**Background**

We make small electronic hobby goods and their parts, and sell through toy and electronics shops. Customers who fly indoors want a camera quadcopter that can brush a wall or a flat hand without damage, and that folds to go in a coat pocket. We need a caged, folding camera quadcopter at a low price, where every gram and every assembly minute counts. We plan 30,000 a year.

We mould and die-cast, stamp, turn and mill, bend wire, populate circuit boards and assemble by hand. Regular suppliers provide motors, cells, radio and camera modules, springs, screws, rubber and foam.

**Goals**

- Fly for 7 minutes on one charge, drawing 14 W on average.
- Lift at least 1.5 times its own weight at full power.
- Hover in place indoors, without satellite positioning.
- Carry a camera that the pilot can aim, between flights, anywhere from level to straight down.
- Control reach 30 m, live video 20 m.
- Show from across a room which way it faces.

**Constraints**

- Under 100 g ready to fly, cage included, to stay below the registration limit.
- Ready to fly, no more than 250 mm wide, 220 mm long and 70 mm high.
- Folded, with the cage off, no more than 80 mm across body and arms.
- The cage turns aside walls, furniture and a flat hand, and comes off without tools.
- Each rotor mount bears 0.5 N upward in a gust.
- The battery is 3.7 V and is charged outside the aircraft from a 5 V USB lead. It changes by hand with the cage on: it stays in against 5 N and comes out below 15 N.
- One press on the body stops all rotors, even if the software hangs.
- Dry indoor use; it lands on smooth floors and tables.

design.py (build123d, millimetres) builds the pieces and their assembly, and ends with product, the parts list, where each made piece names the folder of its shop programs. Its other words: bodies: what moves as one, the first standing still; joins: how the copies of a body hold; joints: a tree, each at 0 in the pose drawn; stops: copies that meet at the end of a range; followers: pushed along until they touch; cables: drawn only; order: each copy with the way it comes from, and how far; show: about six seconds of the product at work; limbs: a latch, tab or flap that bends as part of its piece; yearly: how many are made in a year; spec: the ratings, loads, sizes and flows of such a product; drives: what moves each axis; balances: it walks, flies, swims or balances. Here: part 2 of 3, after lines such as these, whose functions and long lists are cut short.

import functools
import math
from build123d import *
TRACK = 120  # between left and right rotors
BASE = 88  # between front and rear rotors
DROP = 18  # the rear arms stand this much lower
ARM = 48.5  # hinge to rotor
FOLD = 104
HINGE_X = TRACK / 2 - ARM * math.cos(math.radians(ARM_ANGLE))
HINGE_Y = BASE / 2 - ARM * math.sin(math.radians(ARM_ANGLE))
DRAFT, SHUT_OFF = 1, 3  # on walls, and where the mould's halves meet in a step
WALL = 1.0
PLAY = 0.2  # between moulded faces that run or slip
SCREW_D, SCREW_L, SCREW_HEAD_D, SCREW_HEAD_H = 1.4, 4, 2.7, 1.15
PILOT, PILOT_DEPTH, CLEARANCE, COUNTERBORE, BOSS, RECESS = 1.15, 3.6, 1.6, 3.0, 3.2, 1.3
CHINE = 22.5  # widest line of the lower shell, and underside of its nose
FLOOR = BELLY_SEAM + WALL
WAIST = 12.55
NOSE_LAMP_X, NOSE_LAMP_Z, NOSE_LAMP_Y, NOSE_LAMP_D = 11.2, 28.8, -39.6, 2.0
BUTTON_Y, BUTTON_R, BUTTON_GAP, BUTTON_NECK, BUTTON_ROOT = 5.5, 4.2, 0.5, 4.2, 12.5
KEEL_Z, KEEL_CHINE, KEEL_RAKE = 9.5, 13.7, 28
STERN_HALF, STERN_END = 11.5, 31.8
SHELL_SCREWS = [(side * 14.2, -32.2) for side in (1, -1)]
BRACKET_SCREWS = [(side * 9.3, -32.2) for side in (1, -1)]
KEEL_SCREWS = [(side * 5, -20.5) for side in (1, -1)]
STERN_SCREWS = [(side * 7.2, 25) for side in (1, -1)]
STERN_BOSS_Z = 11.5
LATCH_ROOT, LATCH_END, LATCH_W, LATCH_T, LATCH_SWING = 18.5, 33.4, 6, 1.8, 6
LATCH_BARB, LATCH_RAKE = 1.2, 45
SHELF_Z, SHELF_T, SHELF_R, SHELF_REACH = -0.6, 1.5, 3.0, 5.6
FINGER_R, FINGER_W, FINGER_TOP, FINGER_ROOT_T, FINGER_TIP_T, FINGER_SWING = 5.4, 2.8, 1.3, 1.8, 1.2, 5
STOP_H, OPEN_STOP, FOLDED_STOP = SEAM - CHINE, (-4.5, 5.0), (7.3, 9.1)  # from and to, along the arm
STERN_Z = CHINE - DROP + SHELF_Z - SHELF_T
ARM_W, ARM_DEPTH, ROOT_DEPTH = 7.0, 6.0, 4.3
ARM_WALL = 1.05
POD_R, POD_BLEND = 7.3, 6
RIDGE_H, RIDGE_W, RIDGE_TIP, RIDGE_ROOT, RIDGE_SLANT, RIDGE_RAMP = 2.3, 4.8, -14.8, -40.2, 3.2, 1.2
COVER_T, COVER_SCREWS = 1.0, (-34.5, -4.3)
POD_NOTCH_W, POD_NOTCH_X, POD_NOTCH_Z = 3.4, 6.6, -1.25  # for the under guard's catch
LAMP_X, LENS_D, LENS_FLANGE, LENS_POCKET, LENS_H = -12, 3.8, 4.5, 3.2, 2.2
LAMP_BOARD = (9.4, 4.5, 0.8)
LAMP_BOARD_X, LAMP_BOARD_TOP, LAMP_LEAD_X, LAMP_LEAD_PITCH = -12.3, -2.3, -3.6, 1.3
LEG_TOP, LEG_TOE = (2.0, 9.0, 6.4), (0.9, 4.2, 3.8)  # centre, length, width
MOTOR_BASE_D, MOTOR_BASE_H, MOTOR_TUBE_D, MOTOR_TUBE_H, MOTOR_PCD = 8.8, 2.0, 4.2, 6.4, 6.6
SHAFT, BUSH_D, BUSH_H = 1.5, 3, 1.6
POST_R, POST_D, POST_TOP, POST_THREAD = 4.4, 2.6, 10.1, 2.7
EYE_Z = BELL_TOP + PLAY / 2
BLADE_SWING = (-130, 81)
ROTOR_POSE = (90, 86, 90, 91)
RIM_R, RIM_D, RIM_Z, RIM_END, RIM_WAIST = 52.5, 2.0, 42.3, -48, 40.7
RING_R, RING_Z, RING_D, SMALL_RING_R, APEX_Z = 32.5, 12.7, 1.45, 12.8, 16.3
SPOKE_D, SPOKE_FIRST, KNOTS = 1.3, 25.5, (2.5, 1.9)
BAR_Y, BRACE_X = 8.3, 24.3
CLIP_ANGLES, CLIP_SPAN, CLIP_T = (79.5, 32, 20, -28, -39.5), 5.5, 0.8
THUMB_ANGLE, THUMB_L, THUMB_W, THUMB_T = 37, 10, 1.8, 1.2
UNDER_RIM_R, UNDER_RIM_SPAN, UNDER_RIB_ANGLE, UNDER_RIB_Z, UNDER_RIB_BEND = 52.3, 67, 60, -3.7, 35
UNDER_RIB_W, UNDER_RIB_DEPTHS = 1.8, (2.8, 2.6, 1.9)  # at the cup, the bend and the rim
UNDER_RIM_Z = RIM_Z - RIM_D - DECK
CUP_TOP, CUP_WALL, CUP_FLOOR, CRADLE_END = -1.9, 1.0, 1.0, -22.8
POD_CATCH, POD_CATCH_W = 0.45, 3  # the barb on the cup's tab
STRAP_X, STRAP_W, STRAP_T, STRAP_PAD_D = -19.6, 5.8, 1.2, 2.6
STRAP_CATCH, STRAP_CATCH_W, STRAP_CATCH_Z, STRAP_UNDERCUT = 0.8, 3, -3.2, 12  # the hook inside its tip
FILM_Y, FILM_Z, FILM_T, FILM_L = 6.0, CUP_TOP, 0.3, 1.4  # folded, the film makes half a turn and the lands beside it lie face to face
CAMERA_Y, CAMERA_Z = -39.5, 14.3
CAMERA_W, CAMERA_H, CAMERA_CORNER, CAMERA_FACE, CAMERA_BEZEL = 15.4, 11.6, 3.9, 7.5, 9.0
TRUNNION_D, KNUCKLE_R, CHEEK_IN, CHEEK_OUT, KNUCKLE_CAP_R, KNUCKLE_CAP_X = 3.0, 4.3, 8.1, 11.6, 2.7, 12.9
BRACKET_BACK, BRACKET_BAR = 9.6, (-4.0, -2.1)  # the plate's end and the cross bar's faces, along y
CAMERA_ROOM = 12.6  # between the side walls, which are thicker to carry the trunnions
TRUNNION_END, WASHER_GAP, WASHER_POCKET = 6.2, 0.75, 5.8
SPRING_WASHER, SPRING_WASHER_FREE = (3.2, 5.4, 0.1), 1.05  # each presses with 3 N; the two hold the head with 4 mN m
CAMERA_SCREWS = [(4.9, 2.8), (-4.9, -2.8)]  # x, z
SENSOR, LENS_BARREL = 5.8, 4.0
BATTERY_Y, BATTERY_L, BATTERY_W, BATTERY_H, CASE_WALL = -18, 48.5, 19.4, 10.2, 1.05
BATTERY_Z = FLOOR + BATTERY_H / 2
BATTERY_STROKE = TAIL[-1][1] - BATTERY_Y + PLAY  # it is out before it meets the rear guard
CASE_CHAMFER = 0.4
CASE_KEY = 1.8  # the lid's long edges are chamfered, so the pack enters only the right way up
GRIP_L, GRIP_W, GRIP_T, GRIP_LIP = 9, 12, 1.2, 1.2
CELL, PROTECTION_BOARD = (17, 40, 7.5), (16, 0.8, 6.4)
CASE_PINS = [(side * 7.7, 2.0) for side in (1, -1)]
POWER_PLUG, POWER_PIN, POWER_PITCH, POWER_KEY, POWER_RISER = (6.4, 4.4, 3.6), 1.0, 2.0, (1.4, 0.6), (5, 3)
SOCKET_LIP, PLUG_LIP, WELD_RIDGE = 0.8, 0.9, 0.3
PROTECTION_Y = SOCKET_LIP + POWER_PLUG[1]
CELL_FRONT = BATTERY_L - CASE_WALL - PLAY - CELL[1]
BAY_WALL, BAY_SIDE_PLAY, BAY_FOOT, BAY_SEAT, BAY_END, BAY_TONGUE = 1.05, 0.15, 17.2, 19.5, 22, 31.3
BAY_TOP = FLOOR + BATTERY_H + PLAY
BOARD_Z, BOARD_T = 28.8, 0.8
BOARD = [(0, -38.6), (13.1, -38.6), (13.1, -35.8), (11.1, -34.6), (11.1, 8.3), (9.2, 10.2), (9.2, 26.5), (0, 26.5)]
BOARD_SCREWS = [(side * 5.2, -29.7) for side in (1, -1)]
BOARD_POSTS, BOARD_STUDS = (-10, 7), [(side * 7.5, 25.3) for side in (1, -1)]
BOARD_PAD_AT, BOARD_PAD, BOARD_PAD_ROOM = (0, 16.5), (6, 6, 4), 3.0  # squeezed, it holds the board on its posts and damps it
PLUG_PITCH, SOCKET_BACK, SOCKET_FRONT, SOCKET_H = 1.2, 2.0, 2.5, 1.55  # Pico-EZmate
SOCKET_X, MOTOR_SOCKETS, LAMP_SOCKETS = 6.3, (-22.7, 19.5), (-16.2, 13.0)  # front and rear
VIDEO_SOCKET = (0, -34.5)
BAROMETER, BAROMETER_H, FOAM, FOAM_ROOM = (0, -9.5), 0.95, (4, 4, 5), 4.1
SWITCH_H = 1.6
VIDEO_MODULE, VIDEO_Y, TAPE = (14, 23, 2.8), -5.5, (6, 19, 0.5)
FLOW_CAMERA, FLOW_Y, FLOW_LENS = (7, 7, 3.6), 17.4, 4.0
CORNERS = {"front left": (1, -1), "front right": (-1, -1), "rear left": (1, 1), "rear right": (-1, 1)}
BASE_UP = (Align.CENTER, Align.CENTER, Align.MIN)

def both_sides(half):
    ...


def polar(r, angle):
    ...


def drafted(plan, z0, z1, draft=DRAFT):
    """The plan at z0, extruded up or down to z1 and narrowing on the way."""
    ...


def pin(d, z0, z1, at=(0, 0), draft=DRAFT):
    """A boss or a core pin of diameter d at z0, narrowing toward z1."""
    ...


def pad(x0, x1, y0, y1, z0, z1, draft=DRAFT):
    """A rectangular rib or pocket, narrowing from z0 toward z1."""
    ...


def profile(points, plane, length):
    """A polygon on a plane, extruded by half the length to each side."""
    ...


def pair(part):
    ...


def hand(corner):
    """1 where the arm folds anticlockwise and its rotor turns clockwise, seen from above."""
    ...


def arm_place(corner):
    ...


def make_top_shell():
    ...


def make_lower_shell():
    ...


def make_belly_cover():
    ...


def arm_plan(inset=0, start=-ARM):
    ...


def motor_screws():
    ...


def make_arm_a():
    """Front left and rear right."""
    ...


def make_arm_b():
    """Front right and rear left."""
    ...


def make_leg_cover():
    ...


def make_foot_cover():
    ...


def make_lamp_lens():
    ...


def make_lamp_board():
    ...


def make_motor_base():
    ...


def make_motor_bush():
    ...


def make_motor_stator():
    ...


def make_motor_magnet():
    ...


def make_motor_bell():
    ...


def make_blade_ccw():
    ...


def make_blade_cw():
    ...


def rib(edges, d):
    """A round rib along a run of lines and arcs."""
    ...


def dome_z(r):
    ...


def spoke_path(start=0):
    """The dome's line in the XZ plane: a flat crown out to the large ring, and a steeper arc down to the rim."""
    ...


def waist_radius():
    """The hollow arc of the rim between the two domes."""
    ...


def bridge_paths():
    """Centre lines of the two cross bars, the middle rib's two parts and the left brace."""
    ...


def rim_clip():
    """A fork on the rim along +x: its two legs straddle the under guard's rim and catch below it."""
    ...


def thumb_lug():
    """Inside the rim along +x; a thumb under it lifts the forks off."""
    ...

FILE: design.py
def ring(r, z, d, span=360):
    with BuildPart() as hoop:
        with BuildSketch(Plane.XZ.rotated((0, 0, -span / 2))):
            with Locations((r, z)):
                add(Rot(0, 0, 90) * Face(Wire.make_circle(d / 2)))
        revolve(axis=Axis.Z, revolution_arc=span)
    return hoop.part


def rim_path():
    waist = waist_radius()
    meet = 180 - math.degrees(math.atan2(RIM_WAIST + waist, TRACK / 2))
    end, middle, join = [Vector(TRACK / 2, 0) + polar(RIM_R, -angle) for angle in (RIM_END, SPOKE_FIRST, meet)]
    other = lambda point: Vector(-point.X, point.Y)
    return [
        Edge.make_three_point_arc(*points)
        for points in ((end, middle, join), (join, (0, -RIM_WAIST), other(join)), (other(join), other(middle), other(end)))
    ]


@functools.cache
def make_top_guard():
    """From the middle between its two domes, at the height of the rim; the closed side is -y."""
    crown, fall = spoke_path(1.35)
    long_spoke, short_spoke = rib([crown, fall], SPOKE_D), rib([crown], SPOKE_D)
    short_bar, long_bar, middle, nose, brace = bridge_paths()
    with BuildPart() as dome:
        add([Rot(0, 0, 180) * ring(RING_R, RING_Z, RING_D), ring(SMALL_RING_R, dome_z(SMALL_RING_R), RING_D), pin(3.1, APEX_Z - 0.8, APEX_Z + 0.8)])
        add([Rot(0, 0, -SPOKE_FIRST - 60 * k) * (long_spoke if k < 2 else short_spoke) for k in range(-1, 5)])
        add([  # ejector pads at the cross bars
            pin(d, RING_Z - 0.8, RING_Z + 0.8, at)
            for d, at in zip(KNOTS, (polar(RING_R, -SPOKE_FIRST - 120), ((short_bar @ 1).X - TRACK / 2, BAR_Y)))
        ])
    with BuildPart() as guard:
        add(rib(rim_path(), RIM_D))
        add([clip for angle in CLIP_ANGLES for clip in pair(Pos(TRACK / 2, 0) * Rot(0, 0, -angle) * rim_clip())])
        add(pair(Pos(TRACK / 2, 0) * Rot(0, 0, -THUMB_ANGLE) * thumb_lug()))
        add(pair(Pos(TRACK / 2, 0) * dome.part))
        add([rib([short_bar], SPOKE_D), rib([long_bar], SPOKE_D)])
        add([rib([middle, nose], SPOKE_D - 0.1), *pair(rib([brace], SPOKE_D - 0.1))])
    return guard.part


def under_rib_path(start=POD_R + 0.6):
    flat = Edge.make_line((start, 0, UNDER_RIB_Z), (UNDER_RIB_BEND, 0, UNDER_RIB_Z + 0.4))
    return flat, Edge.make_tangent_arc(flat @ 1, flat % 1, (UNDER_RIM_R, 0, UNDER_RIM_Z))


def under_rib():
    """Oval, and deepest at the cup."""
    flat, rise = under_rib_path()
    at_cup, at_bend, at_rim = UNDER_RIB_DEPTHS
    stations = [(flat, 0, at_cup), *[(rise, k / 6, at_bend + (at_rim - at_bend) * k / 6) for k in range(7)]]
    with BuildPart() as ovals:
        for run, ruled in ((stations[:2], True), (stations[1:], False)):
            for edge, share, depth in run:
                with BuildSketch(Plane(edge @ share, x_dir=(edge % share).cross(Vector(0, 1, 0)), z_dir=edge % share)):
                    Ellipse(depth / 2, UNDER_RIB_W / 2)
            loft(ruled=ruled)
    return ovals.part


def opened(points):
    """Points of the shut strap, as y and z, turned about the film to where they are moulded."""
    return [(2 * FILM_Y - y, 2 * FILM_Z - z) for y, z in points]


def strap_line(out=0):
    """The open strap's inner face, or a line so far outside it: shut, it lies on the arm's ridge and down the cup's far wall."""
    near, far, top = ARM_W / 2 + 0.05 + out, -(ARM_W / 2 + CUP_WALL + STRAP_CATCH + 0.2 + out), RIDGE_H + out
    return opened([
        (near + 0.04, FILM_Z), (near, 0.3 * out), (RIDGE_W / 2 + 0.05 + 0.6 * out, top),
        (-RIDGE_W / 2 - 0.2 - 0.5 * out, top), (far, 0.4 * out - 0.7), (far - 0.06, STRAP_CATCH_Z - 1.5),
    ])


def strap_hook(y):
    """Height of the undercut face on which the shut strap's hook and the cup's catch meet."""
    return STRAP_CATCH_Z + (y + ARM_W / 2 + CUP_WALL) * math.tan(math.radians(STRAP_UNDERCUT))


def strap_window():
    """Through the strap's far slope, for the steel under its hook."""
    outside, half = -(ARM_W / 2 + CUP_WALL + STRAP_CATCH + 0.27), STRAP_CATCH_W / 2 + 0.5
    inside = outside + STRAP_CATCH + 0.3
    section = opened([(inside + 0.35, RIDGE_H + 2), (outside - 0.06, RIDGE_H + 2), (outside, strap_hook(outside)), (inside, strap_hook(inside))])
    return profile(section, Plane.YZ.offset(STRAP_X), STRAP_W) & pad(STRAP_X - half, STRAP_X + half, FILM_Y, 30, -9, 2, SHUT_OFF)


def strap():
    """Open, as it is moulded: the cup's land, the film, the strap's land, the strap and its hook."""
    inner, (near, *outer) = strap_line(), strap_line(STRAP_T)
    wall, land, recess = ARM_W / 2 + CUP_WALL / 2, FILM_Z - CUP_WALL, FILM_Z - FILM_L / math.pi + FILM_T / 2
    start, end = FILM_Y - FILM_L / 2, FILM_Y + FILM_L / 2
    upper = [(end + 0.15, FILM_Z), (end, recess), (start, recess), (start - 0.15, FILM_Z), (wall, FILM_Z)]
    lower = [(wall, land), (start - 0.2, land), (start, recess - FILM_T), (end, recess - FILM_T), (end + 0.2, land), (near[0], land)]
    point, root = -(ARM_W / 2 + CUP_WALL + 0.1), -(ARM_W / 2 + CUP_WALL + STRAP_CATCH + 0.45)
    hook = [(point, STRAP_CATCH_Z + 0.3), (point, STRAP_CATCH_Z - 0.3), (root, STRAP_CATCH_Z - 1.5), (root, STRAP_CATCH_Z + 0.3)]
    with BuildPart() as band:
        add(profile([*lower, *outer, *inner[::-1], *upper], Plane.YZ.offset(STRAP_X), STRAP_W))
        add(profile(opened(hook), Plane.YZ.offset(STRAP_X), STRAP_CATCH_W))
        add(pin(STRAP_PAD_D, outer[1][1] + 0.1, outer[1][1] - 0.2, (STRAP_X, 2 * FILM_Y)))
        add(strap_window(), mode=Mode.SUBTRACT)
    return band.part


def barb_window():
    """Through the cup's floor and a little into its wall, for the steel under the tab's barb. Its sloping top lets a hand pull the cup off."""
    tip, half = POD_R - 0.1 - POD_CATCH, POD_CATCH_W / 2 + 0.5
    under_barb = [(0, -10), (0, POD_NOTCH_Z + 0.3), (tip - 0.05, POD_NOTCH_Z + 0.3), (tip + 1.15, POD_NOTCH_Z - 0.4), (tip + 1.15, -10)]
    steel = pad(POD_R - 1.6, POD_R + 1, -half, half, -9, 0, SHUT_OFF) & pad(0, POD_R + 0.25, -ARM_W, ARM_W, -9, 0)
    return steel & profile(under_barb, Plane.XZ, ARM_W)


@functools.cache
def make_under_guard():
    """From the motor's axis on the deck; x points outward."""
    seat = -ARM_DEPTH - COVER_T
    outside, side = arm_plan(-CUP_WALL - 0.05, CRADLE_END - 5), ARM_W / 2 + CUP_WALL + 0.05
    barb, tab_top = POD_R - 0.1 - POD_CATCH, -0.3
    with BuildPart() as guard:
        add([drafted(outside, UNDER_RIB_Z, CUP_TOP), drafted(outside, UNDER_RIB_Z, seat - CUP_FLOOR)])
        chamfer(guard.edges().group_by(Axis.Z)[0], 0.7)
        add(drafted(arm_plan(-0.14), 1, seat), mode=Mode.SUBTRACT)
        add(pad(CRADLE_END - 12, CRADLE_END, -8, 8, -12, 2, 0), mode=Mode.SUBTRACT)
        with BuildSketch(Plane.XY.offset(seat)):
            with Locations((LEG_TOP[0], 0)):
                RectangleRounded(LEG_TOP[1] + 0.3, LEG_TOP[2] + 0.3, 1.4)
        extrude(amount=-CUP_FLOOR, mode=Mode.SUBTRACT)
        add(profile([  # the tab, whose barb snaps into the pod's notch and keeps the cup up
            (barb, CUP_TOP - 0.3), (POD_R + CUP_WALL - 0.13, CUP_TOP - 0.3), (POD_R + CUP_WALL - 0.16, tab_top),
            (POD_R + 0.05, tab_top), (barb, POD_NOTCH_Z + 0.45),
        ], Plane.XZ, POD_CATCH_W))
        add(barb_window(), mode=Mode.SUBTRACT)
        add(ring(UNDER_RIM_R, UNDER_RIM_Z, RIM_D, 2 * UNDER_RIM_SPAN))
        fillet([edge for face in guard.faces().filter_by(GeomType.PLANE) if face.center().Z > 0 and face.center().X > POD_R for edge in face.edges()], 0.7)
        inner = UNDER_RIM_R - RIM_D / 2 - 0.1
        # Gussets fill the sharp corner between rib and rim
        gusset = profile([(inner, UNDER_RIM_Z + 0.2), (UNDER_RIM_R + 0.3, UNDER_RIM_Z + 0.2), (inner, UNDER_RIM_Z - 3.3)], Plane.XZ, UNDER_RIB_W + 0.5)
        add([Rot(0, 0, k * UNDER_RIB_ANGLE) * feature for feature in (under_rib(), gusset) for k in (-1, 0, 1)])
        add(strap())
        root, tip = 0.3 - side, -side - STRAP_CATCH - 0.05
        add(profile([  # the strap's catch
            (root, strap_hook(root)), (tip, strap_hook(tip)), (tip, strap_hook(tip) + 0.4), (root, CUP_TOP - 0.1),
        ], Plane.YZ.offset(STRAP_X), STRAP_CATCH_W))
    return guard.part


# ---------------------------------------------------------------- camera, built along z and turned to look ahead


def camera_plan(inset=0):
    with BuildSketch() as plan:
        RectangleRounded(CAMERA_W - 2 * inset, CAMERA_H - 2 * inset, CAMERA_CORNER - inset)
    return plan.sketch


def between_sides(depth):
    return pad(-CAMERA_ROOM / 2, CAMERA_ROOM / 2, -CAMERA_H, CAMERA_H, -math.copysign(1, depth), depth)


def trunnion_seats():
    """Each with a pocket for its spring washer."""
    bores = ((TRUNNION_D + PLAY, TRUNNION_END - PLAY), (WASHER_POCKET, CHEEK_IN - WASHER_GAP))
    return [bore for d, x in bores for bore in pair(Solid.make_cylinder(d / 2, CAMERA_W / 2, Plane.YZ.offset(x)))]


@functools.cache
def make_camera_front():
    """The split plane is z = 0, the lens looks along +z."""
    inner = CAMERA_FACE - 1.9
    with BuildPart() as front:
        add(drafted(camera_plan(), 0, CAMERA_FACE, 0.5))
        fillet(front.edges().group_by(Axis.Z)[-1], 0.3)
        add(drafted(camera_plan(0.85), CAMERA_FACE, CAMERA_FACE - 0.8, 25), mode=Mode.SUBTRACT)  # hood
        add(pin(CAMERA_BEZEL, CAMERA_FACE - 0.8, CAMERA_FACE - 0.2, draft=5))
        add(pin(CAMERA_BEZEL - 1.2, CAMERA_FACE - 0.2, CAMERA_FACE - 0.9, draft=60), mode=Mode.SUBTRACT)
        add(drafted(camera_plan(WALL), 0, inner) & between_sides(inner + 1), mode=Mode.SUBTRACT)
        add([pin(BOSS + 0.2, inner + 0.2, 0, at) for at in CAMERA_SCREWS])
        add([pad(-1.5, 1.5, side * (SENSOR + PLAY) / 2, side * (CAMERA_H / 2 - 0.8), inner + 0.2, 2.8) for side in (1, -1)])
        add([pin(PILOT, 0, PILOT_DEPTH, at, 0.5) for at in CAMERA_SCREWS], mode=Mode.SUBTRACT)
        add([pin(LENS_BARREL + PLAY, inner - 0.1, CAMERA_FACE, draft=0), *trunnion_seats()], mode=Mode.SUBTRACT)
    return front.part


def camera_barrel(inset=0):
    with BuildPart() as barrel:
        add(drafted(camera_plan(inset), bool(inset) * 0.5, -CAMERA_H))
        Cylinder(CAMERA_H / 2 + 0.02 - inset, 2 * CAMERA_W, rotation=(0, 90, 0), mode=Mode.INTERSECT)
    return barrel.part


@functools.cache
def make_camera_back():
    with BuildPart() as room:
        add(camera_barrel(WALL) & between_sides(-CAMERA_H))
        add([pin(COUNTERBORE + 2.3, -CAMERA_H, 1, at) for at in CAMERA_SCREWS], mode=Mode.SUBTRACT)
    with BuildPart() as back:
        add(camera_barrel())
        add(room.part, mode=Mode.SUBTRACT)
        for at in CAMERA_SCREWS:
            add([pin(COUNTERBORE, -CAMERA_H / 2 - 0.5, -WALL, at, 0.5), pin(CLEARANCE, -2, 1, at, 0)], mode=Mode.SUBTRACT)
        add([*trunnion_seats(), pad(-1.8, 1.8, -2.6, -0.6, -CAMERA_H, -3, 0)], mode=Mode.SUBTRACT)  # and the flat cable's slot
    return back.part


def make_camera_module():
    inner = CAMERA_FACE - 1.9
    with BuildPart() as module:
        with Locations((0, 0, inner - 3.4)):
            Box(SENSOR, SENSOR, 3.4, align=BASE_UP)
            Cylinder(LENS_BARREL / 2, 4.6, align=BASE_UP)
        with Locations((0, 0, inner + 1.2)):
            Cone(0.7, 1.4, 0.5, align=(Align.CENTER, Align.CENTER, Align.MAX), mode=Mode.SUBTRACT)
    return module.part


def make_spring_washer():
    """Bowed, at its free height; its rim bears on the cheek and its crown on the head."""
    bore, outside, t = SPRING_WASHER
    half, bow = outside / 2, SPRING_WASHER_FREE - t
    radius = (half**2 + bow**2) / (2 * bow)
    with BuildPart() as washer:
        with BuildSketch(Plane.YZ):
            with Locations((0, bow - radius)):
                Circle(radius + t)
                Circle(radius, mode=Mode.SUBTRACT)
        extrude(amount=outside, both=True)
        Cylinder(half, 2 * SPRING_WASHER_FREE, align=BASE_UP, mode=Mode.INTERSECT)
        Cylinder(bore / 2, 2 * SPRING_WASHER_FREE, align=BASE_UP, mode=Mode.SUBTRACT)
    return washer.part


def under_bar():
    front, back = BRACKET_BAR
    return profile([(front - 0.3, 0), (back + 0.3, 0), (back, CAMERA_H / 2 + 0.1), (front, CAMERA_H / 2 + 0.1)], Plane.YZ, 2 * CHEEK_IN + 2)


@functools.cache
def make_camera_bracket():
    """From the tilt axis."""
    top, reach = CHINE - CAMERA_Z, CAMERA_H / 2 + 0.02
    step = Plane((0, KNUCKLE_R, 0), z_dir=(0, *polar(1, -SHUT_OFF)))  # the cheeks end and the plate begins here
    with BuildPart() as plate:
        add(pad(-CHEEK_OUT + 0.3, CHEEK_OUT - 0.3, 0, BRACKET_BACK, top - WALL, top))
        split(bisect_by=step, keep=Keep.TOP)
    with BuildPart() as cheek:
        add(pad(CHEEK_IN, CHEEK_OUT, -KNUCKLE_R, BRACKET_BACK, 0, top))
        split(bisect_by=step, keep=Keep.BOTTOM)
        with BuildSketch():
            Polygon(
                (TRUNNION_END, 0), (KNUCKLE_CAP_X, 0), (KNUCKLE_CAP_X, KNUCKLE_CAP_R - 0.4),
                (KNUCKLE_CAP_X - 0.4, KNUCKLE_CAP_R), (CHEEK_OUT + 0.4, KNUCKLE_CAP_R), (CHEEK_OUT + 0.3, KNUCKLE_R - 1),
                (CHEEK_OUT - 0.7, KNUCKLE_R - 0.1), (CHEEK_IN + 0.06, KNUCKLE_R - 0.1), (CHEEK_IN - 0.01, TRUNNION_D / 2),
                (TRUNNION_END + 0.3, TRUNNION_D / 2), (TRUNNION_END, TRUNNION_D / 2 - 0.3), align=None,
            )
        revolve(axis=Axis.X)
        add(pad(CHEEK_IN + 1.15, CHEEK_OUT - 1.15, -2.9, 2.9, top + 0.1, -1.2, 0.5), mode=Mode.SUBTRACT)
    with BuildPart() as bracket:
        add([plate.part, *pair(cheek.part)])
        add(pair(pad(CHEEK_IN + 0.45, CHEEK_OUT - 0.45, KNUCKLE_R - 0.7, KNUCKLE_R + 1.1, top, 0, 0.5)))
        add(pair(under_bar() & pad(CHEEK_IN - 0.2, CHEEK_IN + 0.7, -CAMERA_H, 0, top, 0, 0.5)))
        add(pad(-CHEEK_IN - 0.6, CHEEK_IN + 0.6, *BRACKET_BAR, reach, top))  # stops the head at level
        gusset = profile([(0, top), (BRACKET_BACK - 0.1, top), (reach + 1.2, -3.8), (0, -3.8)], Plane.YZ, CAMERA_W)
        add(pair(pad(1.8, 3.5, reach - 0.08, CAMERA_H, top - 0.5, -3.8, 0.5) & gusset))  # stop it looking straight down
        add(pad(-7.4, 7.4, reach, reach + 1.1, top - 0.5, top - 3.2))
        add([pin(CLEARANCE, top - 2, top, (x, y - CAMERA_Y), 0) for x, y in BRACKET_SCREWS], mode=Mode.SUBTRACT)
    return bracket.part


# ---------------------------------------------------------------- battery


def case_plan(inset=0):
    with BuildSketch() as plan:
        with Locations((0, BATTERY_L / 2)):
            RectangleRounded(BATTERY_W - 2 * inset, BATTERY_L - 2 * inset, 1.4 - inset)
    return plan.sketch


def case_block(inset=0, key=0):
    """The upper half of the case as one solid, or the room inside it."""
    deep, corner = BATTERY_H / 2 - inset, (BATTERY_W + BATTERY_H) / 2 - key - math.sqrt(2) * inset
    with BuildPart() as block:
        add(drafted(case_plan(inset), 0, deep))
        if not inset:
            chamfer([edge for edge in block.edges().group_by(Axis.Z)[-1] if edge.center().Y < BATTERY_L / 2], CASE_CHAMFER)
        if key:
            add(profile([(-corner, 0), (corner, 0), (0, corner)], Plane.XZ, 3 * BATTERY_L), mode=Mode.INTERSECT)
    return block.part


def case_half(key=0):
    width, _, height = POWER_PLUG
    deep, high, behind = BATTERY_H / 2, (height + PLAY) / 2, PROTECTION_Y + PROTECTION_BOARD[1] + 0.05
    with BuildPart() as half:
        add(case_block(key=key))
        add(case_block(CASE_WALL, key), mode=Mode.SUBTRACT)
        add(pad(-width / 2 - 1.2, width / 2 + 1.2, CASE_WALL - 0.5, PROTECTION_Y - 0.05, deep - 0.5, 0, 0.5))
        add(pad(-2.4, 2.4, behind, behind + 1.15, deep - 0.5, 0, 0.5))  # takes the plug's push off the cell
        add([pin(3.2, deep, 0, at) & case_block(CASE_WALL / 2, key) for at in CASE_PINS])
        add(pad(-(width + PLAY) / 2, (width + PLAY) / 2, SOCKET_LIP - PLAY / 2, PROTECTION_Y, 0, high, 0), mode=Mode.SUBTRACT)
        add(pad(0.5 - width / 2, width / 2 - 0.5, -1, 2, 0, high, 0), mode=Mode.SUBTRACT)  # the lips beside it keep the socket in
        add(pad(-2.3, 2.3, CASE_WALL + 0.1, PROTECTION_Y, -0.1, deep - CASE_WALL, 0.5), mode=Mode.SUBTRACT)
    return half.part


@functools.cache
def make_battery_lid():
    with BuildPart() as lid:
        add(case_half(CASE_KEY))
        for side in (1, -1):  # energy directors, which melt in the weld
            x = side * (BATTERY_W - CASE_WALL) / 2
            add(profile([(x - WELD_RIDGE, 0), (x + WELD_RIDGE, 0), (x, -WELD_RIDGE)], Plane.XZ.offset(-BATTERY_L / 2), BATTERY_L - 4))
        add([pin(1.0, 0, -1.2, at, 4) for at in CASE_PINS])  # they set the halves to each other for welding
    return lid.part


@functools.cache
def make_battery_tray():
    start, end = BATTERY_L - 0.5, BATTERY_L + GRIP_L
    with BuildPart() as tray:
        add(case_half().mirror(Plane.XY))
        add(profile([  # the grip, with a lip for thumb and finger
            (start, 0), (start, -GRIP_T - 0.8), (start + 3, -GRIP_T), (end - 1.6, -GRIP_T), (end - 1.1, -GRIP_T - GRIP_LIP),
            (end - 0.1, -GRIP_T - GRIP_LIP), (end, 0), (end - 0.1, GRIP_LIP), (end - 1.1, GRIP_LIP), (end - 1.6, 0),
        ], Plane.YZ, 2 * GRIP_W) & (pad(-GRIP_W / 2, GRIP_W / 2, 0, 2 * end, 0, GRIP_W) + pad(-GRIP_W / 2, GRIP_W / 2, 0, 2 * end, 0, -GRIP_W)))
        add([pin(1.2, 0, -2.5, at) for at in CASE_PINS], mode=Mode.SUBTRACT)
    return tray.part


def make_cell():
    with BuildPart() as cell:
        Box(*CELL)
        fillet(cell.edges().filter_by(Axis.Y), 2)
    return cell.part


def make_protection_board():
    """From its front face; behind it, the cell's two tabs."""
    width, thickness, _ = PROTECTION_BOARD
    with BuildPart() as board:
        Box(*PROTECTION_BOARD, align=(Align.CENTER, Align.MIN, Align.CENTER))
        with GridLocations(width - 3.4, 0, 2, 1):
            Box(2.9, 1.1, 2.8, align=(Align.CENTER, Align.MAX, Align.CENTER))  # its chip and its switches
        with GridLocations(width - 7, 0, 2, 1):
            Box(3, CELL_FRONT - PROTECTION_Y, 0.2, align=(Align.CENTER, Align.MIN, Align.CENTER))
    return board.part


def make_battery_socket():
    with BuildPart() as socket:
        Box(*POWER_PLUG, align=(Align.CENTER, Align.MIN, Align.CENTER))
        with BuildSketch(Plane.XZ):
            with GridLocations(POWER_PITCH, 0, 2, 1):
                Circle(POWER_PIN / 2 + 0.02)
            with Locations((0, 1.2)):
                Rectangle(POWER_KEY[0] + PLAY, POWER_KEY[1] + PLAY)
        extrude(amount=-3.6, mode=Mode.SUBTRACT)
        with Locations(Plane.XZ), GridLocations(POWER_PITCH, 0, 2, 1):  # funnels
            Cone(POWER_PIN / 2, POWER_PIN / 2 + 0.4, 0.6, align=(Align.CENTER, Align.CENTER, Align.MAX), mode=Mode.SUBTRACT)
    return socket.part


def make_battery_plug():
    """A right-angle header that hangs from the main board."""
    with BuildPart() as plug:
        Box(*POWER_PLUG, align=(Align.CENTER, Align.MAX, Align.CENTER))
        with Locations((0, -POWER_PLUG[1])):
            Box(*POWER_RISER, BOARD_Z - BATTERY_Z, align=(Align.CENTER, Align.MIN, Align.MIN))
        with BuildSketch(Plane.XZ):
            with GridLocations(POWER_PITCH, 0, 2, 1):
                Circle(POWER_PIN / 2)
        extrude(amount=-5)
        chamfer(plug.edges().group_by(Axis.Y)[-1], 0.3)
        with BuildSketch(Plane.XZ):
            with Locations((0, 1.2)):
                Rectangle(*POWER_KEY)
        extrude(amount=-3.5)
    return plug.part


def bay_section(out=0):
    """The left half of the tunnel, or of a line so far outside it, as x and z."""
    lean, top = math.tan(math.radians(DRAFT)), BAY_TOP + out
    side, corner = BATTERY_W / 2 + BAY_SIDE_PLAY + out, BATTERY_W / 2 + FLOOR + BATTERY_H - CASE_KEY + math.sqrt(2) * (PLAY + out)
    knee = (corner - side - BATTERY_Z * lean) / (1 - lean)
    return [(side + (BATTERY_Z - BAY_FOOT) * lean, BAY_FOOT), (corner - knee, knee), (corner - top, top)]


def under_tongue(lift=0):
    """The tongue's flanges rise toward the mouth, and lead the pack in."""
    low = BAY_TOP - 1.2 + lift
    side = [(BAY_END + 0.4, FLOOR), (BAY_END, low), (BAY_TONGUE - 4, low), (BAY_TONGUE + 1, BAY_TOP + lift), (BAY_TONGUE + 1, FLOOR)]
    return profile(side, Plane.YZ, 2 * WAIST)


@functools.cache
def make_bay_roof():
    """It guides the battery onto its plug, keeps it off the board and the rear wires, and carries the board."""
    half, top = BATTERY_W / 2, BAY_TOP + BAY_WALL
    with BuildPart() as roof:
        add(profile(both_sides(bay_section(BAY_WALL)), Plane.XZ, 100))
        add(pad(-WAIST, WAIST, BATTERY_Y - 0.1, BAY_TONGUE + 0.1, FLOOR, BOARD_Z, 0.5), mode=Mode.INTERSECT)
        add([post for y in BOARD_POSTS for post in pair(pad(half - 0.2, WAIST - WALL - 0.05, y - 0.9, y + 0.9, BAY_SEAT, BOARD_Z, 2))])
        add([pin(1.5, top - 0.2, BOARD_Z, at) for at in BOARD_STUDS])
        add([profile(both_sides(bay_section()), Plane.XZ, 100), under_tongue()], mode=Mode.SUBTRACT)
        add(pair(pad(half, WAIST + 1, BAY_END - 0.05, 40, BOARD_Z, BAY_TOP - 1.3)), mode=Mode.SUBTRACT)  # room for the top shell's hooks
        add([pad(-WAIST, WAIST, y - 0.85, y + 0.85, BAY_FOOT, BAY_SEAT) for y in BOARD_POSTS], mode=Mode.SUBTRACT)
        add(pad(-2.8, 2.8, BATTERY_Y - 1, BATTERY_Y + 4.6, top, BAY_TOP), mode=Mode.SUBTRACT)  # the plug's pins come down through here
    return roof.part


# ---------------------------------------------------------------- boards, modules and screws


def make_main_board():
    with BuildPart() as board:
        with BuildSketch():
            Polygon(*both_sides(BOARD), align=None)
            with Locations(*BOARD_SCREWS):
                Circle(CLEARANCE / 2, mode=Mode.SUBTRACT)
        extrude(amount=BOARD_T)
    return board.part


def socket(ways):
    """Pico-EZmate header; the plug drops in from above and its wires leave toward -y."""
    with BuildPart() as header:
        with Locations((0, SOCKET_BACK)):
            Box(ways * PLUG_PITCH + 1.8, SOCKET_BACK + SOCKET_FRONT, SOCKET_H - 0.15, align=(Align.CENTER, Align.MAX, Align.MIN))
        with Locations((0, SOCKET_BACK - 0.6, 0.25)):
            Box(ways * PLUG_PITCH + 0.6, 3.4, SOCKET_H, align=(Align.CENTER, Align.MAX, Align.MIN), mode=Mode.SUBTRACT)
            Box(ways * PLUG_PITCH - 0.3, 5, SOCKET_H, align=(Align.CENTER, Align.MAX, Align.MIN), mode=Mode.SUBTRACT)
    return header.part


def plug(ways):
    with BuildPart() as housing:
        with Locations((0, SOCKET_BACK - 0.6, 0.25)):
            Box(ways * PLUG_PITCH + 0.64, 3.4, SOCKET_H - 0.25, align=(Align.CENTER, Align.MAX, Align.MIN))
    return housing.part


def make_motor_socket():
    return socket(3)


def make_motor_plug():
    return plug(3)


def make_lead_socket():
    """For an arm's lamp, or for the video module."""
    return socket(4)


def make_lead_plug():
    return plug(4)


def make_power_switch():
    with BuildPart() as switch:
        Box(3, 2.5, SWITCH_H - 0.4, align=BASE_UP)
        with Locations((0, 0, 0.6)):
            Cylinder(0.8, SWITCH_H, align=BASE_UP, mode=Mode.SUBTRACT)
    return switch.part


def make_switch_plunger():
    with BuildPart() as plunger:
        with Locations((0, 0, 0.8)):
            Cylinder(0.75, SWITCH_H - 0.8, align=BASE_UP)
    return plunger.part


def make_barometer():
    with BuildPart() as sensor:
        Box(2.5, 2, BAROMETER_H, align=BASE_UP)
    return sensor.part


def make_barometer_foam():
    with BuildPart() as foam:
        Box(*FOAM, align=BASE_UP)
    return foam.part


def make_board_pad():
    with BuildPart() as foam:
        Box(*BOARD_PAD, align=BASE_UP)
    return foam.part


def make_module_tape():
    with BuildPart() as tape:
        Box(*TAPE, align=BASE_UP)
    return tape.part


def make_video_module():
    width, length, height = VIDEO_MODULE
    with BuildPart() as module:
        Box(width, length, 0.8, align=BASE_UP)
        Box(width - 3, length - 11, height, align=BASE_UP)  # shield over the encoder and radio
        with Locations((0, length / 2 - 2), (0, 2 - length / 2)):
            Box(8, 3, 1.9, align=BASE_UP)  # flat cable sockets
    return module.part


def make_flow_camera():
    with BuildPart() as camera:
        Box(*FLOW_CAMERA, align=BASE_UP)
        Cylinder(FLOW_LENS / 2, 1.6)
    return camera.part


def make_nose_lens():
    """It carries the light of an LED on the main board's edge out through the nose."""
    with BuildPart() as lens:
        add(pin(NOSE_LAMP_D + 0.05, 0, 3.3, draft=0.5))
        fillet(lens.edges().sort_by(Axis.Z)[-1], 0.9)
        Cylinder(NOSE_LAMP_D / 2 + 0.35, 0.7, align=(Align.CENTER, Align.CENTER, Align.MAX))
    return lens.part


def screw(d, length, head_d, head_h, point=0.0):
    with BuildPart() as body:
        with BuildSketch(Plane.XZ):
            Polygon(
                (0, -length), (0.15 if point else d / 2 - 0.15, -length), (d / 2, max(point, 0.15) - length), (d / 2, 0),
                (head_d / 2, 0), (head_d / 2, 0.6 * head_h), (head_d / 2 - 0.35 * head_h, head_h), (0, head_h), align=None,
            )
        revolve(axis=Axis.Z)
        with BuildSketch(Plane.XY.offset(head_h)):
            Rectangle(1.7, 0.4)
            Rectangle(0.4, 1.7)
        extrude(amount=-0.7 * head_h, mode=Mode.SUBTRACT)
    return body.part


def make_shell_screw():
    return screw(SCREW_D, SCREW_L, SCREW_HEAD_D, SCREW_HEAD_H, 1.1)


def make_motor_screw():
    return screw(SCREW_D, 2.5, 2.5, 0.8)


def make_blade_screw():
    return screw(1.6, 2, 3.7, 0.6)

# ---------------------------------------------------------------- places

UPSIDE_DOWN = Rot(180, 0, 0)
ARMS = {corner: arm_place(corner) for corner in CORNERS}
ROTORS = {corner: place * Rot(0, 0, turn - 90) for (corner, place), turn in zip(ARMS.items(), ROTOR_POSE)}
BLADES = {corner: [place * Rot(0, 0, turn) * Pos(POST_R, 0) for turn in (90, -90)] for corner, place in ROTORS.items()}
ON_BOARD = Pos(0, 0, BOARD_Z + BOARD_T)
MOTOR_HEADERS, LAMP_HEADERS = (
    {corner: ON_BOARD * Pos(sx * SOCKET_X, rows[sy > 0]) * Rot(0, 0, 90 * sx) for corner, (sx, sy) in CORNERS.items()}
    for rows in (MOTOR_SOCKETS, LAMP_SOCKETS)
)
LEAD_HEADERS = [*LAMP_HEADERS.values(), ON_BOARD * Pos(VIDEO_SOCKET)]
CAMERA = Pos(0, CAMERA_Y, CAMERA_Z) * Rot(90, 0, 0)
BATTERY = Pos(0, BATTERY_Y, BATTERY_Z)

if __name__ == "__main__":
    arm_a, arm_b, leg_cover, foot_cover = make_arm_a(), make_arm_b(), make_leg_cover(), make_foot_cover()
    under_guard, top_guard = make_under_guard(), make_top_guard()
    lens, lamp_board, blade_cw, blade_ccw = make_lamp_lens(), make_lamp_board(), make_blade_cw(), make_blade_ccw()
    base, bush, stator, magnet, bell = make_motor_base(), make_motor_bush(), make_motor_stator(), make_motor_magnet(), make_motor_bell()
    shell_screw, motor_screw, blade_screw = make_shell_screw(), make_motor_screw(), make_blade_screw()
    motor_socket, motor_plug, lead_socket, lead_plug = make_motor_socket(), make_motor_plug(), make_lead_socket(), make_lead_plug()
    nose_lens, spring_washer = make_nose_lens(), make_spring_washer()
    assembly = Compound(children=[
        Location((0, 0, 0)) * make_lower_shell(),  # Lower shell-1
        Location((0, 0, 0)) * make_top_shell(),  # Top shell-1
        Location((0, 0, 0)) * make_belly_cover(),  # Belly cover-1
        *[ARMS[corner] * arm_a for corner in CORNERS if hand(corner) > 0],  # Arm A
        *[ARMS[corner] * arm_b for corner in CORNERS if hand(corner) < 0],  # Arm B
        *[ARMS[corner] * leg_cover for corner in CORNERS if "front" in corner],  # Leg cover
        *[ARMS[corner] * foot_cover for corner in CORNERS if "rear" in corner],  # Foot cover
        *[place * Pos(LAMP_X, 0, LAMP_BOARD_TOP) * lens for place in ARMS.values()],  # Lamp lens
        *[place * Pos(LAMP_BOARD_X, 0, LAMP_BOARD_TOP - LAMP_BOARD[2]) * lamp_board for place in ARMS.values()],  # Lamp board
        *[place * base for place in ARMS.values()],  # Motor base
        *[place * Pos(0, 0, z) * bush for place in ARMS.values() for z in (0, MOTOR_TUBE_H - BUSH_H)],  # Motor bush
        *[place * stator for place in ARMS.values()],  # Motor stator
        *[place * magnet for place in ROTORS.values()],  # Motor magnet
        *[place * bell for place in ROTORS.values()],  # Motor bell
        *[place * Pos(0, 0, EYE_Z) * blade_cw for corner in CORNERS if hand(corner) > 0 for place in BLADES[corner]],  # Propeller blade CW
        *[place * Pos(0, 0, EYE_Z) * blade_ccw for corner in CORNERS if hand(corner) < 0 for place in BLADES[corner]],  # Propeller blade CCW
        *[place * under_guard for place in ARMS.values()],  # Under guard
        Pos(0, -BASE / 2, RIM_Z) * top_guard,  # Top guard-1
        Pos(0, BASE / 2, RIM_Z - DROP) * Rot(0, 0, 180) * top_guard,  # Top guard-2
        Pos(0, CAMERA_Y, CAMERA_Z) * make_camera_bracket(),  # Camera bracket-1
        *[CAMERA * Rot(0, -90 * side, 0) * Pos(0, 0, -CHEEK_IN) * spring_washer for side in (1, -1)],  # Spring washer
        CAMERA * make_camera_front(),  # Camera front-1
        CAMERA * make_camera_back(),  # Camera back-1
        CAMERA * make_camera_module(),  # Camera module-1
        BATTERY * make_battery_tray(),  # Battery tray-1
        BATTERY * make_battery_lid(),  # Battery lid-1
        BATTERY * Pos(0, CELL_FRONT + CELL[1] / 2, CASE_WALL + (CELL[2] - BATTERY_H) / 2) * make_cell(),  # Cell-1
        BATTERY * Pos(0, PROTECTION_Y) * make_protection_board(),  # Protection board-1
        BATTERY * Pos(0, SOCKET_LIP) * make_battery_socket(),  # Battery socket-1
        BATTERY * Pos(0, -PLUG_LIP) * make_battery_plug(),  # Battery plug-1
        Location((0, 0, 0)) * make_bay_roof(),  # Bay roof-1
        Pos(0, 0, BOARD_Z) * make_main_board(),  # Main board-1
        *[place * motor_socket for place in MOTOR_HEADERS.values()],  # Motor socket
        *[place * motor_plug for place in MOTOR_HEADERS.values()],  # Motor plug
        *[place * lead_socket for place in LEAD_HEADERS],  # Lead socket
        *[place * lead_plug for place in LEAD_HEADERS],  # Lead plug
        ON_BOARD * Pos(0, BUTTON_Y) * make_power_switch(),  # Power switch-1
        ON_BOARD * Pos(0, BUTTON_Y) * make_switch_plunger(),  # Switch plunger-1
        ON_BOARD * Pos(BAROMETER) * make_barometer(),  # Barometer-1
        ON_BOARD * Pos(BAROMETER) * make_barometer_foam(),  # Barometer foam-1
        ON_BOARD * Pos(BOARD_PAD_AT) * make_board_pad(),  # Board pad-1
        Pos(0, VIDEO_Y, KEEL_Z + WALL) * make_module_tape(),  # Module tape-1
        Pos(0, VIDEO_Y, KEEL_Z + WALL + TAPE[2]) * make_video_module(),  # Video module-1
        Pos(0, FLOW_Y, STERN_Z + WALL) * make_flow_camera(),  # Flow camera-1
        *[Pos(side * NOSE_LAMP_X, NOSE_LAMP_Y, NOSE_LAMP_Z) * Rot(90, 0, 0) * nose_lens for side in (1, -1)],  # Nose lens
        *[Pos(x, y, CHINE + RECESS) * UPSIDE_DOWN * shell_screw for x, y in SHELL_SCREWS],  # Shell screw
        *[Pos(x, y, KEEL_Z + RECESS) * UPSIDE_DOWN * shell_screw for x, y in KEEL_SCREWS],  # Shell screw
        *[Pos(x, y, STERN_BOSS_Z - WALL) * UPSIDE_DOWN * shell_screw for x, y in STERN_SCREWS],  # Shell screw
        *[Pos(x, y, CHINE - WALL) * UPSIDE_DOWN * shell_screw for x, y in BRACKET_SCREWS],  # Shell screw
        *[ON_BOARD * Pos(at) * shell_screw for at in BOARD_SCREWS],  # Shell screw
        *[CAMERA * Pos(x, y, -WALL) * UPSIDE_DOWN * shell_screw for x, y in CAMERA_SCREWS],  # Shell screw
        *[place * Pos(x, 0, RECESS - ARM_DEPTH - COVER_T) * UPSIDE_DOWN * shell_screw for place in ARMS.values() for x in COVER_SCREWS],  # Shell screw
        *[place * Pos(x, y, -ARM_WALL) * UPSIDE_DOWN * motor_screw for place in ARMS.values() for x, y in motor_screws()],  # Motor screw
        *[place * Pos(0, 0, POST_TOP) * blade_screw for places in BLADES.values() for place in places],  # Blade screw
    ])


# ---------------------------------------------------------------- product


def at(place, x=0, y=0, z=0):
    return [round(v, 3) for v in (place * Pos(x, y, z)).position]


def way(place, x, y, z):
    return [round(b - a, 3) for a, b in zip(at(place), at(place, x, y, z))]


def copies(piece, first, count):
    return [f"{piece}-{first + k}" for k in range(count)]


def kit(corner):
    """The copies at one corner."""
    k, rear = list(CORNERS).index(corner), "rear" in corner
    return {
        "arm": f"Arm {'A' if hand(corner) > 0 else 'B'}-{1 + rear}",
        "cover": f"{'Foot' if rear else 'Leg'} cover-{1 + k % 2}",
        "cover screws": copies("Shell screw", 13 + 2 * k, 2),
        "motor screws": copies("Motor screw", 3 * k + 1, 3),
        "bushes": copies("Motor bush", 2 * k + 1, 2),
        "blades": copies(f"Propeller blade {'CW' if hand(corner) > 0 else 'CCW'}", 1 + 2 * rear, 2),
        "blade screws": copies("Blade screw", 2 * k + 1, 2),
        **{
            part: f"{piece}-{k + 1}"
            for part, piece in (
                ("lens", "Lamp lens"), ("lamp", "Lamp board"), ("base", "Motor base"), ("stator", "Motor stator"),
                ("magnet", "Motor magnet"), ("bell", "Motor bell"), ("guard", "Under guard"),
            )
        },
    }


def moulded(folder, material, finish, **more):
    return {"folder": folder, "material": material, "finish": finish, **more}


def bought(name, material, finish, grams, **more):
    return {"bought": name, "material": material, "finish": finish, "grams": grams, **more}


def blades_aside(corner, turn):
    return {f"{corner} rotor": turn, f"{corner} blade 1": -78 * hand(corner), f"{corner} blade 2": 78 * hand(corner)}


def before_folding(corner):
    """The guards are off and the blades trail the arm. The rear arm folds first, and lays its blades forward, out of the front leg's way."""
    bare = {**{f"{end} top guard": TOP_GUARD_OFF for end in ("front", "rear")}, **{f"{other} under guard": UNDER_GUARD_OFF for other in CORNERS}}
    trailing, rear = {**bare, **blades_aside(corner, 90)}, corner.replace("front", "rear")
    return trailing if corner == rear else {**trailing, **blades_aside(rear, 0), f"{rear} fold": FOLD}


KITS = {corner: kit(corner) for corner in CORNERS}
YELLOW, BLACK, SMOKE = "#f2b81c plastic", "#202124 plastic", "#6f7377 translucent plastic"
MOTOR = "brushless outrunner motor 1103, 6000 KV, 3.7 V 1.9 A, sensorless, shaft 1.5"
SWITCH = "tactile switch B3U-1000P, 3 x 2.5 x 1.6, surface mount, 1.5 N"
CELL_NAME = "lithium polymer pouch cell 751740, 3.7 V 0.45 Ah 25 C, with protection board and thermistor"
UP, DOWN = [0, 0, 1], [0, 0, -1]
TOP_GUARD_OFF, UNDER_GUARD_OFF = 30, 45

pieces = {
    "Top shell": moulded("top_shell", "ABS", YELLOW),
    "Lower shell": moulded("lower_shell", "ABS", YELLOW),
    "Belly cover": moulded("belly_cover", "ABS", YELLOW),
    "Bay roof": moulded("bay_roof", "ABS V0", BLACK),
    "Arm A": moulded("arm_a", "ABS", BLACK),
    "Arm B": moulded("arm_b", "ABS", BLACK),
    "Leg cover": moulded("leg_cover", "ABS", BLACK),
    "Foot cover": moulded("foot_cover", "ABS", BLACK),
    "Lamp lens": moulded("lamp_lens", "SAN", "clear"),
    "Nose lens": moulded("nose_lens", "SAN", "clear"),
    "Propeller blade CW": moulded("blade_cw", "PA6", SMOKE),
    "Propeller blade CCW": moulded("blade_ccw", "PA6", SMOKE),
    "Top guard": moulded("top_guard", "PP", BLACK),
    "Under guard": moulded("under_guard", "PP", BLACK, flexible=True),  # its strap, 1.2 thick, and its tab, 0.7, spring over their catches
    "Camera bracket": moulded("camera_bracket", "ABS", BLACK),
    "Camera front": moulded("camera_front", "ABS", BLACK),
    "Camera back": moulded("camera_back", "ABS", BLACK),
    "Battery tray": moulded("battery_tray", "ABS V0", BLACK),
    "Battery lid": moulded("battery_lid", "ABS V0", BLACK),
    "Main board": {"folder": "main_board", "material": "FR4", "finish": "green"},
    "Lamp board": {"folder": "lamp_board", "material": "FR4", "finish": "white"},
    # Both foams are drawn at their free size; fitted, each is squeezed by a fifth to a quarter
    "Barometer foam": {"folder": "barometer_foam", "material": "foam", "finish": "black foam"},
    "Board pad": {"folder": "board_pad", "material": "foam", "finish": "black foam"},
    "Module tape": {"folder": "module_tape", "material": "foam", "finish": "white foam"},
    "Motor base": bought(
        MOTOR, "aluminium", "black anodised", 0.35,
        threads=[{"male": False, "d": SCREW_D, "pitch": 0.3, "from": [x, y, 0], "to": [x, y, MOTOR_BASE_H]} for x, y in motor_screws()],
    ),
    "Motor bush": bought(MOTOR, "sintered bronze", "bronze", 0.06),
    "Motor stator": bought(MOTOR, "copper on silicon steel", "copper", 1.5),
    "Motor magnet": bought(MOTOR, "bonded neodymium, 12 poles", "dark grey", 0.9),
    "Motor bell": bought(MOTOR, "aluminium and steel", "#55585c anodised", 1.2, threads=[
        {"male": False, "d": 1.6, "pitch": 0.35, "from": [0, y, POST_TOP], "to": [0, y, POST_TOP - POST_THREAD]}
        for y in (POST_R, -POST_R)
    ]),
    "Cell": bought(CELL_NAME, "cell in aluminium foil", "aluminium", 11.2),
    "Protection board": bought(CELL_NAME, "FR4", "green", 0.3),
    "Battery socket": bought("keyed battery socket, 2 pin, 2.0 pitch, 9 A, board mount", "nylon and brass", "white plastic", 0.25),
    "Battery plug": bought("keyed battery header, 2 pin, 2.0 pitch, 9 A, right angle, board mount", "nylon and brass", "white plastic", 0.45),
    "Camera module": bought("camera module 1080p, 110 degree lens, with flat cable", "glass and plastic", "#15161a plastic", 0.5),
    "Spring washer": bought("curved spring washer 3.2 x 5.4 x 0.1, free height 1.05", "stainless spring steel 301", "stainless steel", 0.012, flexible=True),
    "Flow camera": bought("optical flow camera module with flat cable", "glass and plastic", "black plastic", 0.4),
    "Video module": bought("Wi-Fi video transmitter module 2.4 GHz, 3.7 V 0.9 W, two camera inputs", "FR4 and tinplate", "nickel", 1.8),
    "Barometer": bought("pressure sensor BMP280, 3 V", "steel lid on laminate", "stainless steel", 0.01),
    "Power switch": bought(SWITCH, "LCP and steel", "stainless steel", 0.02),
    "Switch plunger": bought(SWITCH, "LCP", "black plastic", 0.01),
    **{
        f"{name} socket": bought(f"Pico-EZmate header, {ways} way, 1.2 pitch, 2 A", "LCP and brass", "black plastic", 0.012 * ways)
        for name, ways in (("Motor", 3), ("Lead", 4))
    },
    **{
        f"{name} plug": bought(f"Pico-EZmate keyed plug, {ways} way, 1.2 pitch, 2 A", "PBT and bronze", "white plastic", 0.012 * ways)
        for name, ways in (("Motor", 3), ("Lead", 4))
    },
    "Shell screw": {"bought": "TAPPING 1.4x4", "finish": "blackened steel"},
    "Motor screw": bought(
        "pan head screw M1.4 x 2.5, cross recess, nylon patch", "steel", "blackened steel", 0.06,
        threads=[{"male": True, "d": SCREW_D, "pitch": 0.3, "from": [0, 0, 0], "to": [0, 0, -2.5]}],
    ),
    "Blade screw": bought(
        "wafer head screw M1.6 x 2, cross recess, nylon patch", "steel", "nickel", 0.09,
        threads=[{"male": True, "d": 1.6, "pitch": 0.35, "from": [0, 0, 0], "to": [0, 0, -2]}],
    ),
}

bodies = {
    "frame": ["Lower shell-1"],
    "camera": ["Camera front-1", "Camera back-1", "Camera module-1", *copies("Shell screw", 11, 2)],
    "battery": ["Battery tray-1", "Battery lid-1", "Cell-1", "Protection board-1", "Battery socket-1"],
    "switch": ["Switch plunger-1"],
    "front top guard": ["Top guard-1"],
    "rear top guard": ["Top guard-2"],
}
joins = [
    ["Top shell-1", "Lower shell-1", "snap"],
    ["Battery lid-1", "Battery tray-1", "weld"],  # ultrasonic; the lid's ridges are drawn as they are before they melt
    ["Cell-1", "Battery tray-1", "glue"],
    ["Battery socket-1", "Protection board-1", "solder"],
    ["Battery plug-1", "Main board-1", "solder"],
    ["Module tape-1", "Belly cover-1", "glue"],
    ["Video module-1", "Module tape-1", "glue"],
    ["Flow camera-1", "Belly cover-1", "glue"],
    ["Camera module-1", "Camera front-1", "glue"],
    ["Barometer foam-1", "Top shell-1", "glue"],
    ["Board pad-1", "Top shell-1", "glue"],
    ["Barometer-1", "Main board-1", "solder"],
    ["Power switch-1", "Main board-1", "solder"],
    *[[lens, "Top shell-1", "glue"] for lens in copies("Nose lens", 1, 2)],
]
headers = [*copies("Motor socket", 1, 4), *copies("Lead socket", 1, 5)]
plugs = [header.replace("socket", "plug") for header in headers]
joins += [[header, "Main board-1", "solder"] for header in headers]
joins += [[p, header, "press"] for p, header in zip(plugs, headers)]  # each clicks into its header's friction lock, and comes out again

joints = [
    {
        "name": "camera tilt", "type": "hinge", "on": "frame", "moves": "camera", "at": at(CAMERA),
        "axis": [1, 0, 0], "range": [0, 90], "holds_by": ["Spring washer-1", "Camera back-1"],
    },
    {
        "name": "battery", "type": "slide", "on": "frame", "moves": "battery", "at": at(BATTERY), "axis": [0, 1, 0],
        "range": [0, BATTERY_STROKE], "comes_out": True, "holds_by": ["Lower shell-1", "Battery tray-1"],
    },
    {"name": "switch", "type": "slide", "on": "frame", "moves": "switch", "at": at(ON_BOARD, 0, BUTTON_Y), "axis": DOWN, "range": [0, 0.2]},
]
stops = [{"joint": "camera tilt", "at": end, "between": ["Camera front-1", "Camera bracket-1"]} for end in (0, 90)]
limbs = [
    {
        "name": "battery latch", "of": "Lower shell-1",
        "box": [[-LATCH_W / 2 - 0.5, LATCH_ROOT + 0.1, FLOOR - LATCH_T - PLAY], [LATCH_W / 2 + 0.5, LATCH_END + 1, FLOOR + LATCH_BARB + PLAY]],
        "at": [0, LATCH_ROOT, FLOOR - LATCH_T / 2], "axis": [-1, 0, 0], "range": [0, LATCH_SWING],
    },
]
followers = [{"joint": "battery latch", "between": ["battery latch", "Battery tray-1"], "toward": -1}]
drives, steps = [], []

for corner, k in KITS.items():
    place, end = ARMS[corner], corner.split()[0]
    bodies[f"{corner} arm"] = [
        k["arm"], k["cover"], *k["cover screws"], k["lens"], k["lamp"],
        k["base"], k["stator"], *k["bushes"], *k["motor screws"],
    ]
    bodies[f"{corner} rotor"] = [k["bell"], k["magnet"], *k["blade screws"]]
    bodies[f"{corner} under guard"] = [k["guard"]]
    seat = "Lower shell-1" if end == "front" else "Belly cover-1"
    joints += [
        {
            "name": f"{corner} fold", "type": "hinge", "on": "frame", "moves": f"{corner} arm", "at": at(place, -ARM),
            "axis": [0, 0, hand(corner)], "range": [0, FOLD], "holds_by": [seat, k["cover"]],
            "after": before_folding(corner),
        },
        {"name": f"{corner} rotor", "type": "hinge", "on": f"{corner} arm", "moves": f"{corner} rotor", "at": at(place), "axis": [0, 0, -hand(corner)]},
        {
            "name": f"{corner} under guard", "type": "slide", "on": "frame", "moves": f"{corner} under guard", "at": at(place), "axis": DOWN,
            "range": [0, UNDER_GUARD_OFF], "comes_out": True, "lifted": True, "holds_by": [k["guard"], k["arm"]],
            "after": {f"{end} top guard": TOP_GUARD_OFF},
        },
    ]
    for n, (blade, pivot) in enumerate(zip(k["blades"], BLADES[corner]), 1):
        bodies[f"{corner} blade {n}"] = [blade]
        joints.append({
            "name": f"{corner} blade {n}", "type": "hinge", "on": f"{corner} rotor", "moves": f"{corner} blade {n}",
            "at": at(pivot, z=EYE_Z), "axis": [0, 0, hand(corner)], "range": BLADE_SWING, "holds_by": "load",
        })
    sx, sy = CORNERS[corner]
    hinge = Pos(sx * HINGE_X, sy * HINGE_Y, CHINE - DROP * (sy > 0))
    root, reach = (STERN_HALF if sy > 0 else WAIST + 0.1) - HINGE_X, FINGER_R + FINGER_W / 2 + PLAY
    near, far = at(hinge, sx * root, sy * PLAY, SHELF_Z + 0.05), at(hinge, sx * reach, -sy * reach, STOP_H)
    limbs += [
        {
            "name": f"{corner} detent", "of": seat, "box": [list(map(min, near, far)), list(map(max, near, far))],
            "at": at(hinge, sx * root, -sy * FINGER_R, FINGER_TOP - FINGER_ROOT_T / 2), "axis": [0, sx, 0], "range": [0, FINGER_SWING],
        },
        {
            "name": f"{corner} strap", "of": k["guard"],
            "box": [[STRAP_X - STRAP_W / 2 - 0.2, FILM_Y, -10], [STRAP_X + STRAP_W / 2 + 0.2, 20, 3]],
            "at": at(place, STRAP_X, FILM_Y, FILM_Z), "axis": way(place, 1, 0, 0), "range": [0, 180],
        },
    ]
    followers.append({"joint": f"{corner} detent", "between": [f"{corner} detent", k["cover"]], "toward": -1})
    stops += [{"joint": f"{corner} fold", "at": angle, "between": [k["cover"], seat]} for angle in (0, FOLD)]
    # Direct drive, 1.59 mN m for each ampere in the windings beyond the 0.17 that the motor's own drag takes.
    # Hover: 1.1 A, 8,400 rpm, 0.19 N. At the speed controller's limit: 1.8 A, 11,300 rpm, 0.35 N.
    drives.append({"joint": f"{corner} rotor", "by": [k["stator"], k["bell"]], "rated": 0.002, "peak": 0.0026, "speed": 11300 * 6})
    steps.append({"group": f"{corner} arm", "steps": [
        {"put": [k["arm"]]},
        {"put": [k["base"], *k["bushes"], k["stator"], k["magnet"], k["bell"]], "from": UP, "travel": 10},
        {"put": k["motor screws"], "from": DOWN, "travel": 12},
        {"put": [k["lens"]], "from": DOWN, "travel": 10},
        {"put": [k["lamp"]], "from": DOWN, "travel": 10},
        {"put": [k["cover"]], "from": DOWN, "travel": 10},
        {"put": k["cover screws"], "from": DOWN, "travel": 26},
    ]})
joints += [
    {
        "name": f"{end} top guard", "type": "slide", "on": "frame", "moves": f"{end} top guard", "at": [0, side * BASE / 2, RIM_Z - DROP * (side > 0)],
        "axis": UP, "range": [0, TOP_GUARD_OFF], "comes_out": True, "holds_by": [f"Top guard-{n}", KITS[f"{end} left"]["guard"]],
    }
    for n, end, side in ((1, "front", -1), (2, "rear", 1))
]

order = [
    *steps,
    {"group": "camera front", "steps": [{"put": ["Camera front-1"]}, {"put": ["Camera module-1"], "from": [0, 1, 0], "travel": 12}]},
    {"group": "camera", "steps": [
        {"put": ["Camera bracket-1"]},
        *[{"put": [f"Spring washer-{n}"], "path": [[-3 * side, 0, 0], [0, 0, -10]]} for n, side in ((1, 1), (2, -1))],
        {"put": ["Camera back-1"], "turn": {"at": at(CAMERA), "axis": [1, 0, 0], "angle": -90}, "from": DOWN, "travel": 12},
        {"put": ["@camera front"], "from": [0, -1, 0], "travel": 12},
        {"put": copies("Shell screw", 11, 2), "from": [0, 1, 0], "travel": 15},
    ]},
    {"group": "main board", "steps": [
        {"put": ["Main board-1"]},
        {"put": headers, "from": UP, "travel": 5},
        {"put": ["Power switch-1", "Switch plunger-1"], "from": UP, "travel": 5},
        {"put": ["Barometer-1"], "from": UP, "travel": 5},
        {"put": ["Battery plug-1"], "from": DOWN, "travel": 5},
    ]},
    {"group": "belly", "steps": [
        {"put": ["Belly cover-1"]},
        {"put": ["Module tape-1"], "from": UP, "travel": 10},
        {"put": ["Video module-1"], "from": UP, "travel": 10},
        {"put": ["Flow camera-1"], "from": UP, "travel": 15},
    ]},
    {"group": "top", "steps": [
        {"put": ["Top shell-1"]},
        {"put": copies("Nose lens", 1, 2), "path": [[0, 4.2, 0], [0, 0, -10]]},
        {"put": ["Barometer foam-1", "Board pad-1"], "from": DOWN, "travel": 15},
    ]},
    {"group": "cell", "steps": [{"put": ["Cell-1", "Protection board-1"]}, {"put": ["Battery socket-1"], "from": [0, -1, 0], "travel": 5}]},
    {"group": "battery", "steps": [
        {"put": ["Battery tray-1"]},
        {"put": ["@cell"], "from": UP, "travel": 12},
        {"put": ["Battery lid-1"], "from": UP, "travel": 10},
    ]},
    {"put": ["Lower shell-1"]},
    *[{"put": [f"@rear {side} arm"], "from": DOWN, "travel": 25} for side in ("left", "right")],  # their plugs go up through the floor
    {"put": ["@belly", "@camera"], "from": DOWN, "travel": 20},  # already joined by the camera's flat cable; the video plug goes up through its slot
    {"put": copies("Shell screw", 3, 6), "from": DOWN, "travel": 20},
    {"put": ["Bay roof-1"], "from": UP, "travel": 15},
    *[{"put": [f"@front {side} arm"], "from": UP, "travel": 35} for side in ("left", "right")],
    {"put": ["@main board"], "from": UP, "travel": 15},
    {"put": copies("Shell screw", 9, 2), "from": UP, "travel": 10},
    {"put": plugs, "from": UP, "travel": 8},
    {"put": ["@top"], "from": UP, "travel": 20},
    {"put": copies("Shell screw", 1, 2), "from": DOWN, "travel": 20},
    {"put": [blade for k in KITS.values() for blade in k["blades"]], "from": UP, "travel": 10},
    {"put": copies("Blade screw", 1, 8), "from": UP, "travel": 10},
    {"put": ["@battery"], "from": [0, 1, 0], "travel": BATTERY_STROKE + 2},
    {"put": copies("Under guard", 1, 4), "from": DOWN, "travel": UNDER_GUARD_OFF},  # each hangs on its tab; the straps are shut before a flight
    {"put": copies("Top guard", 1, 2), "from": UP, "travel": TOP_GUARD_OFF},
]

FORE, AFT = [0, -1, 0], [0, 1, 0]
WIRE, WIRE_PITCH = 0.55, 0.6  # 30 AWG
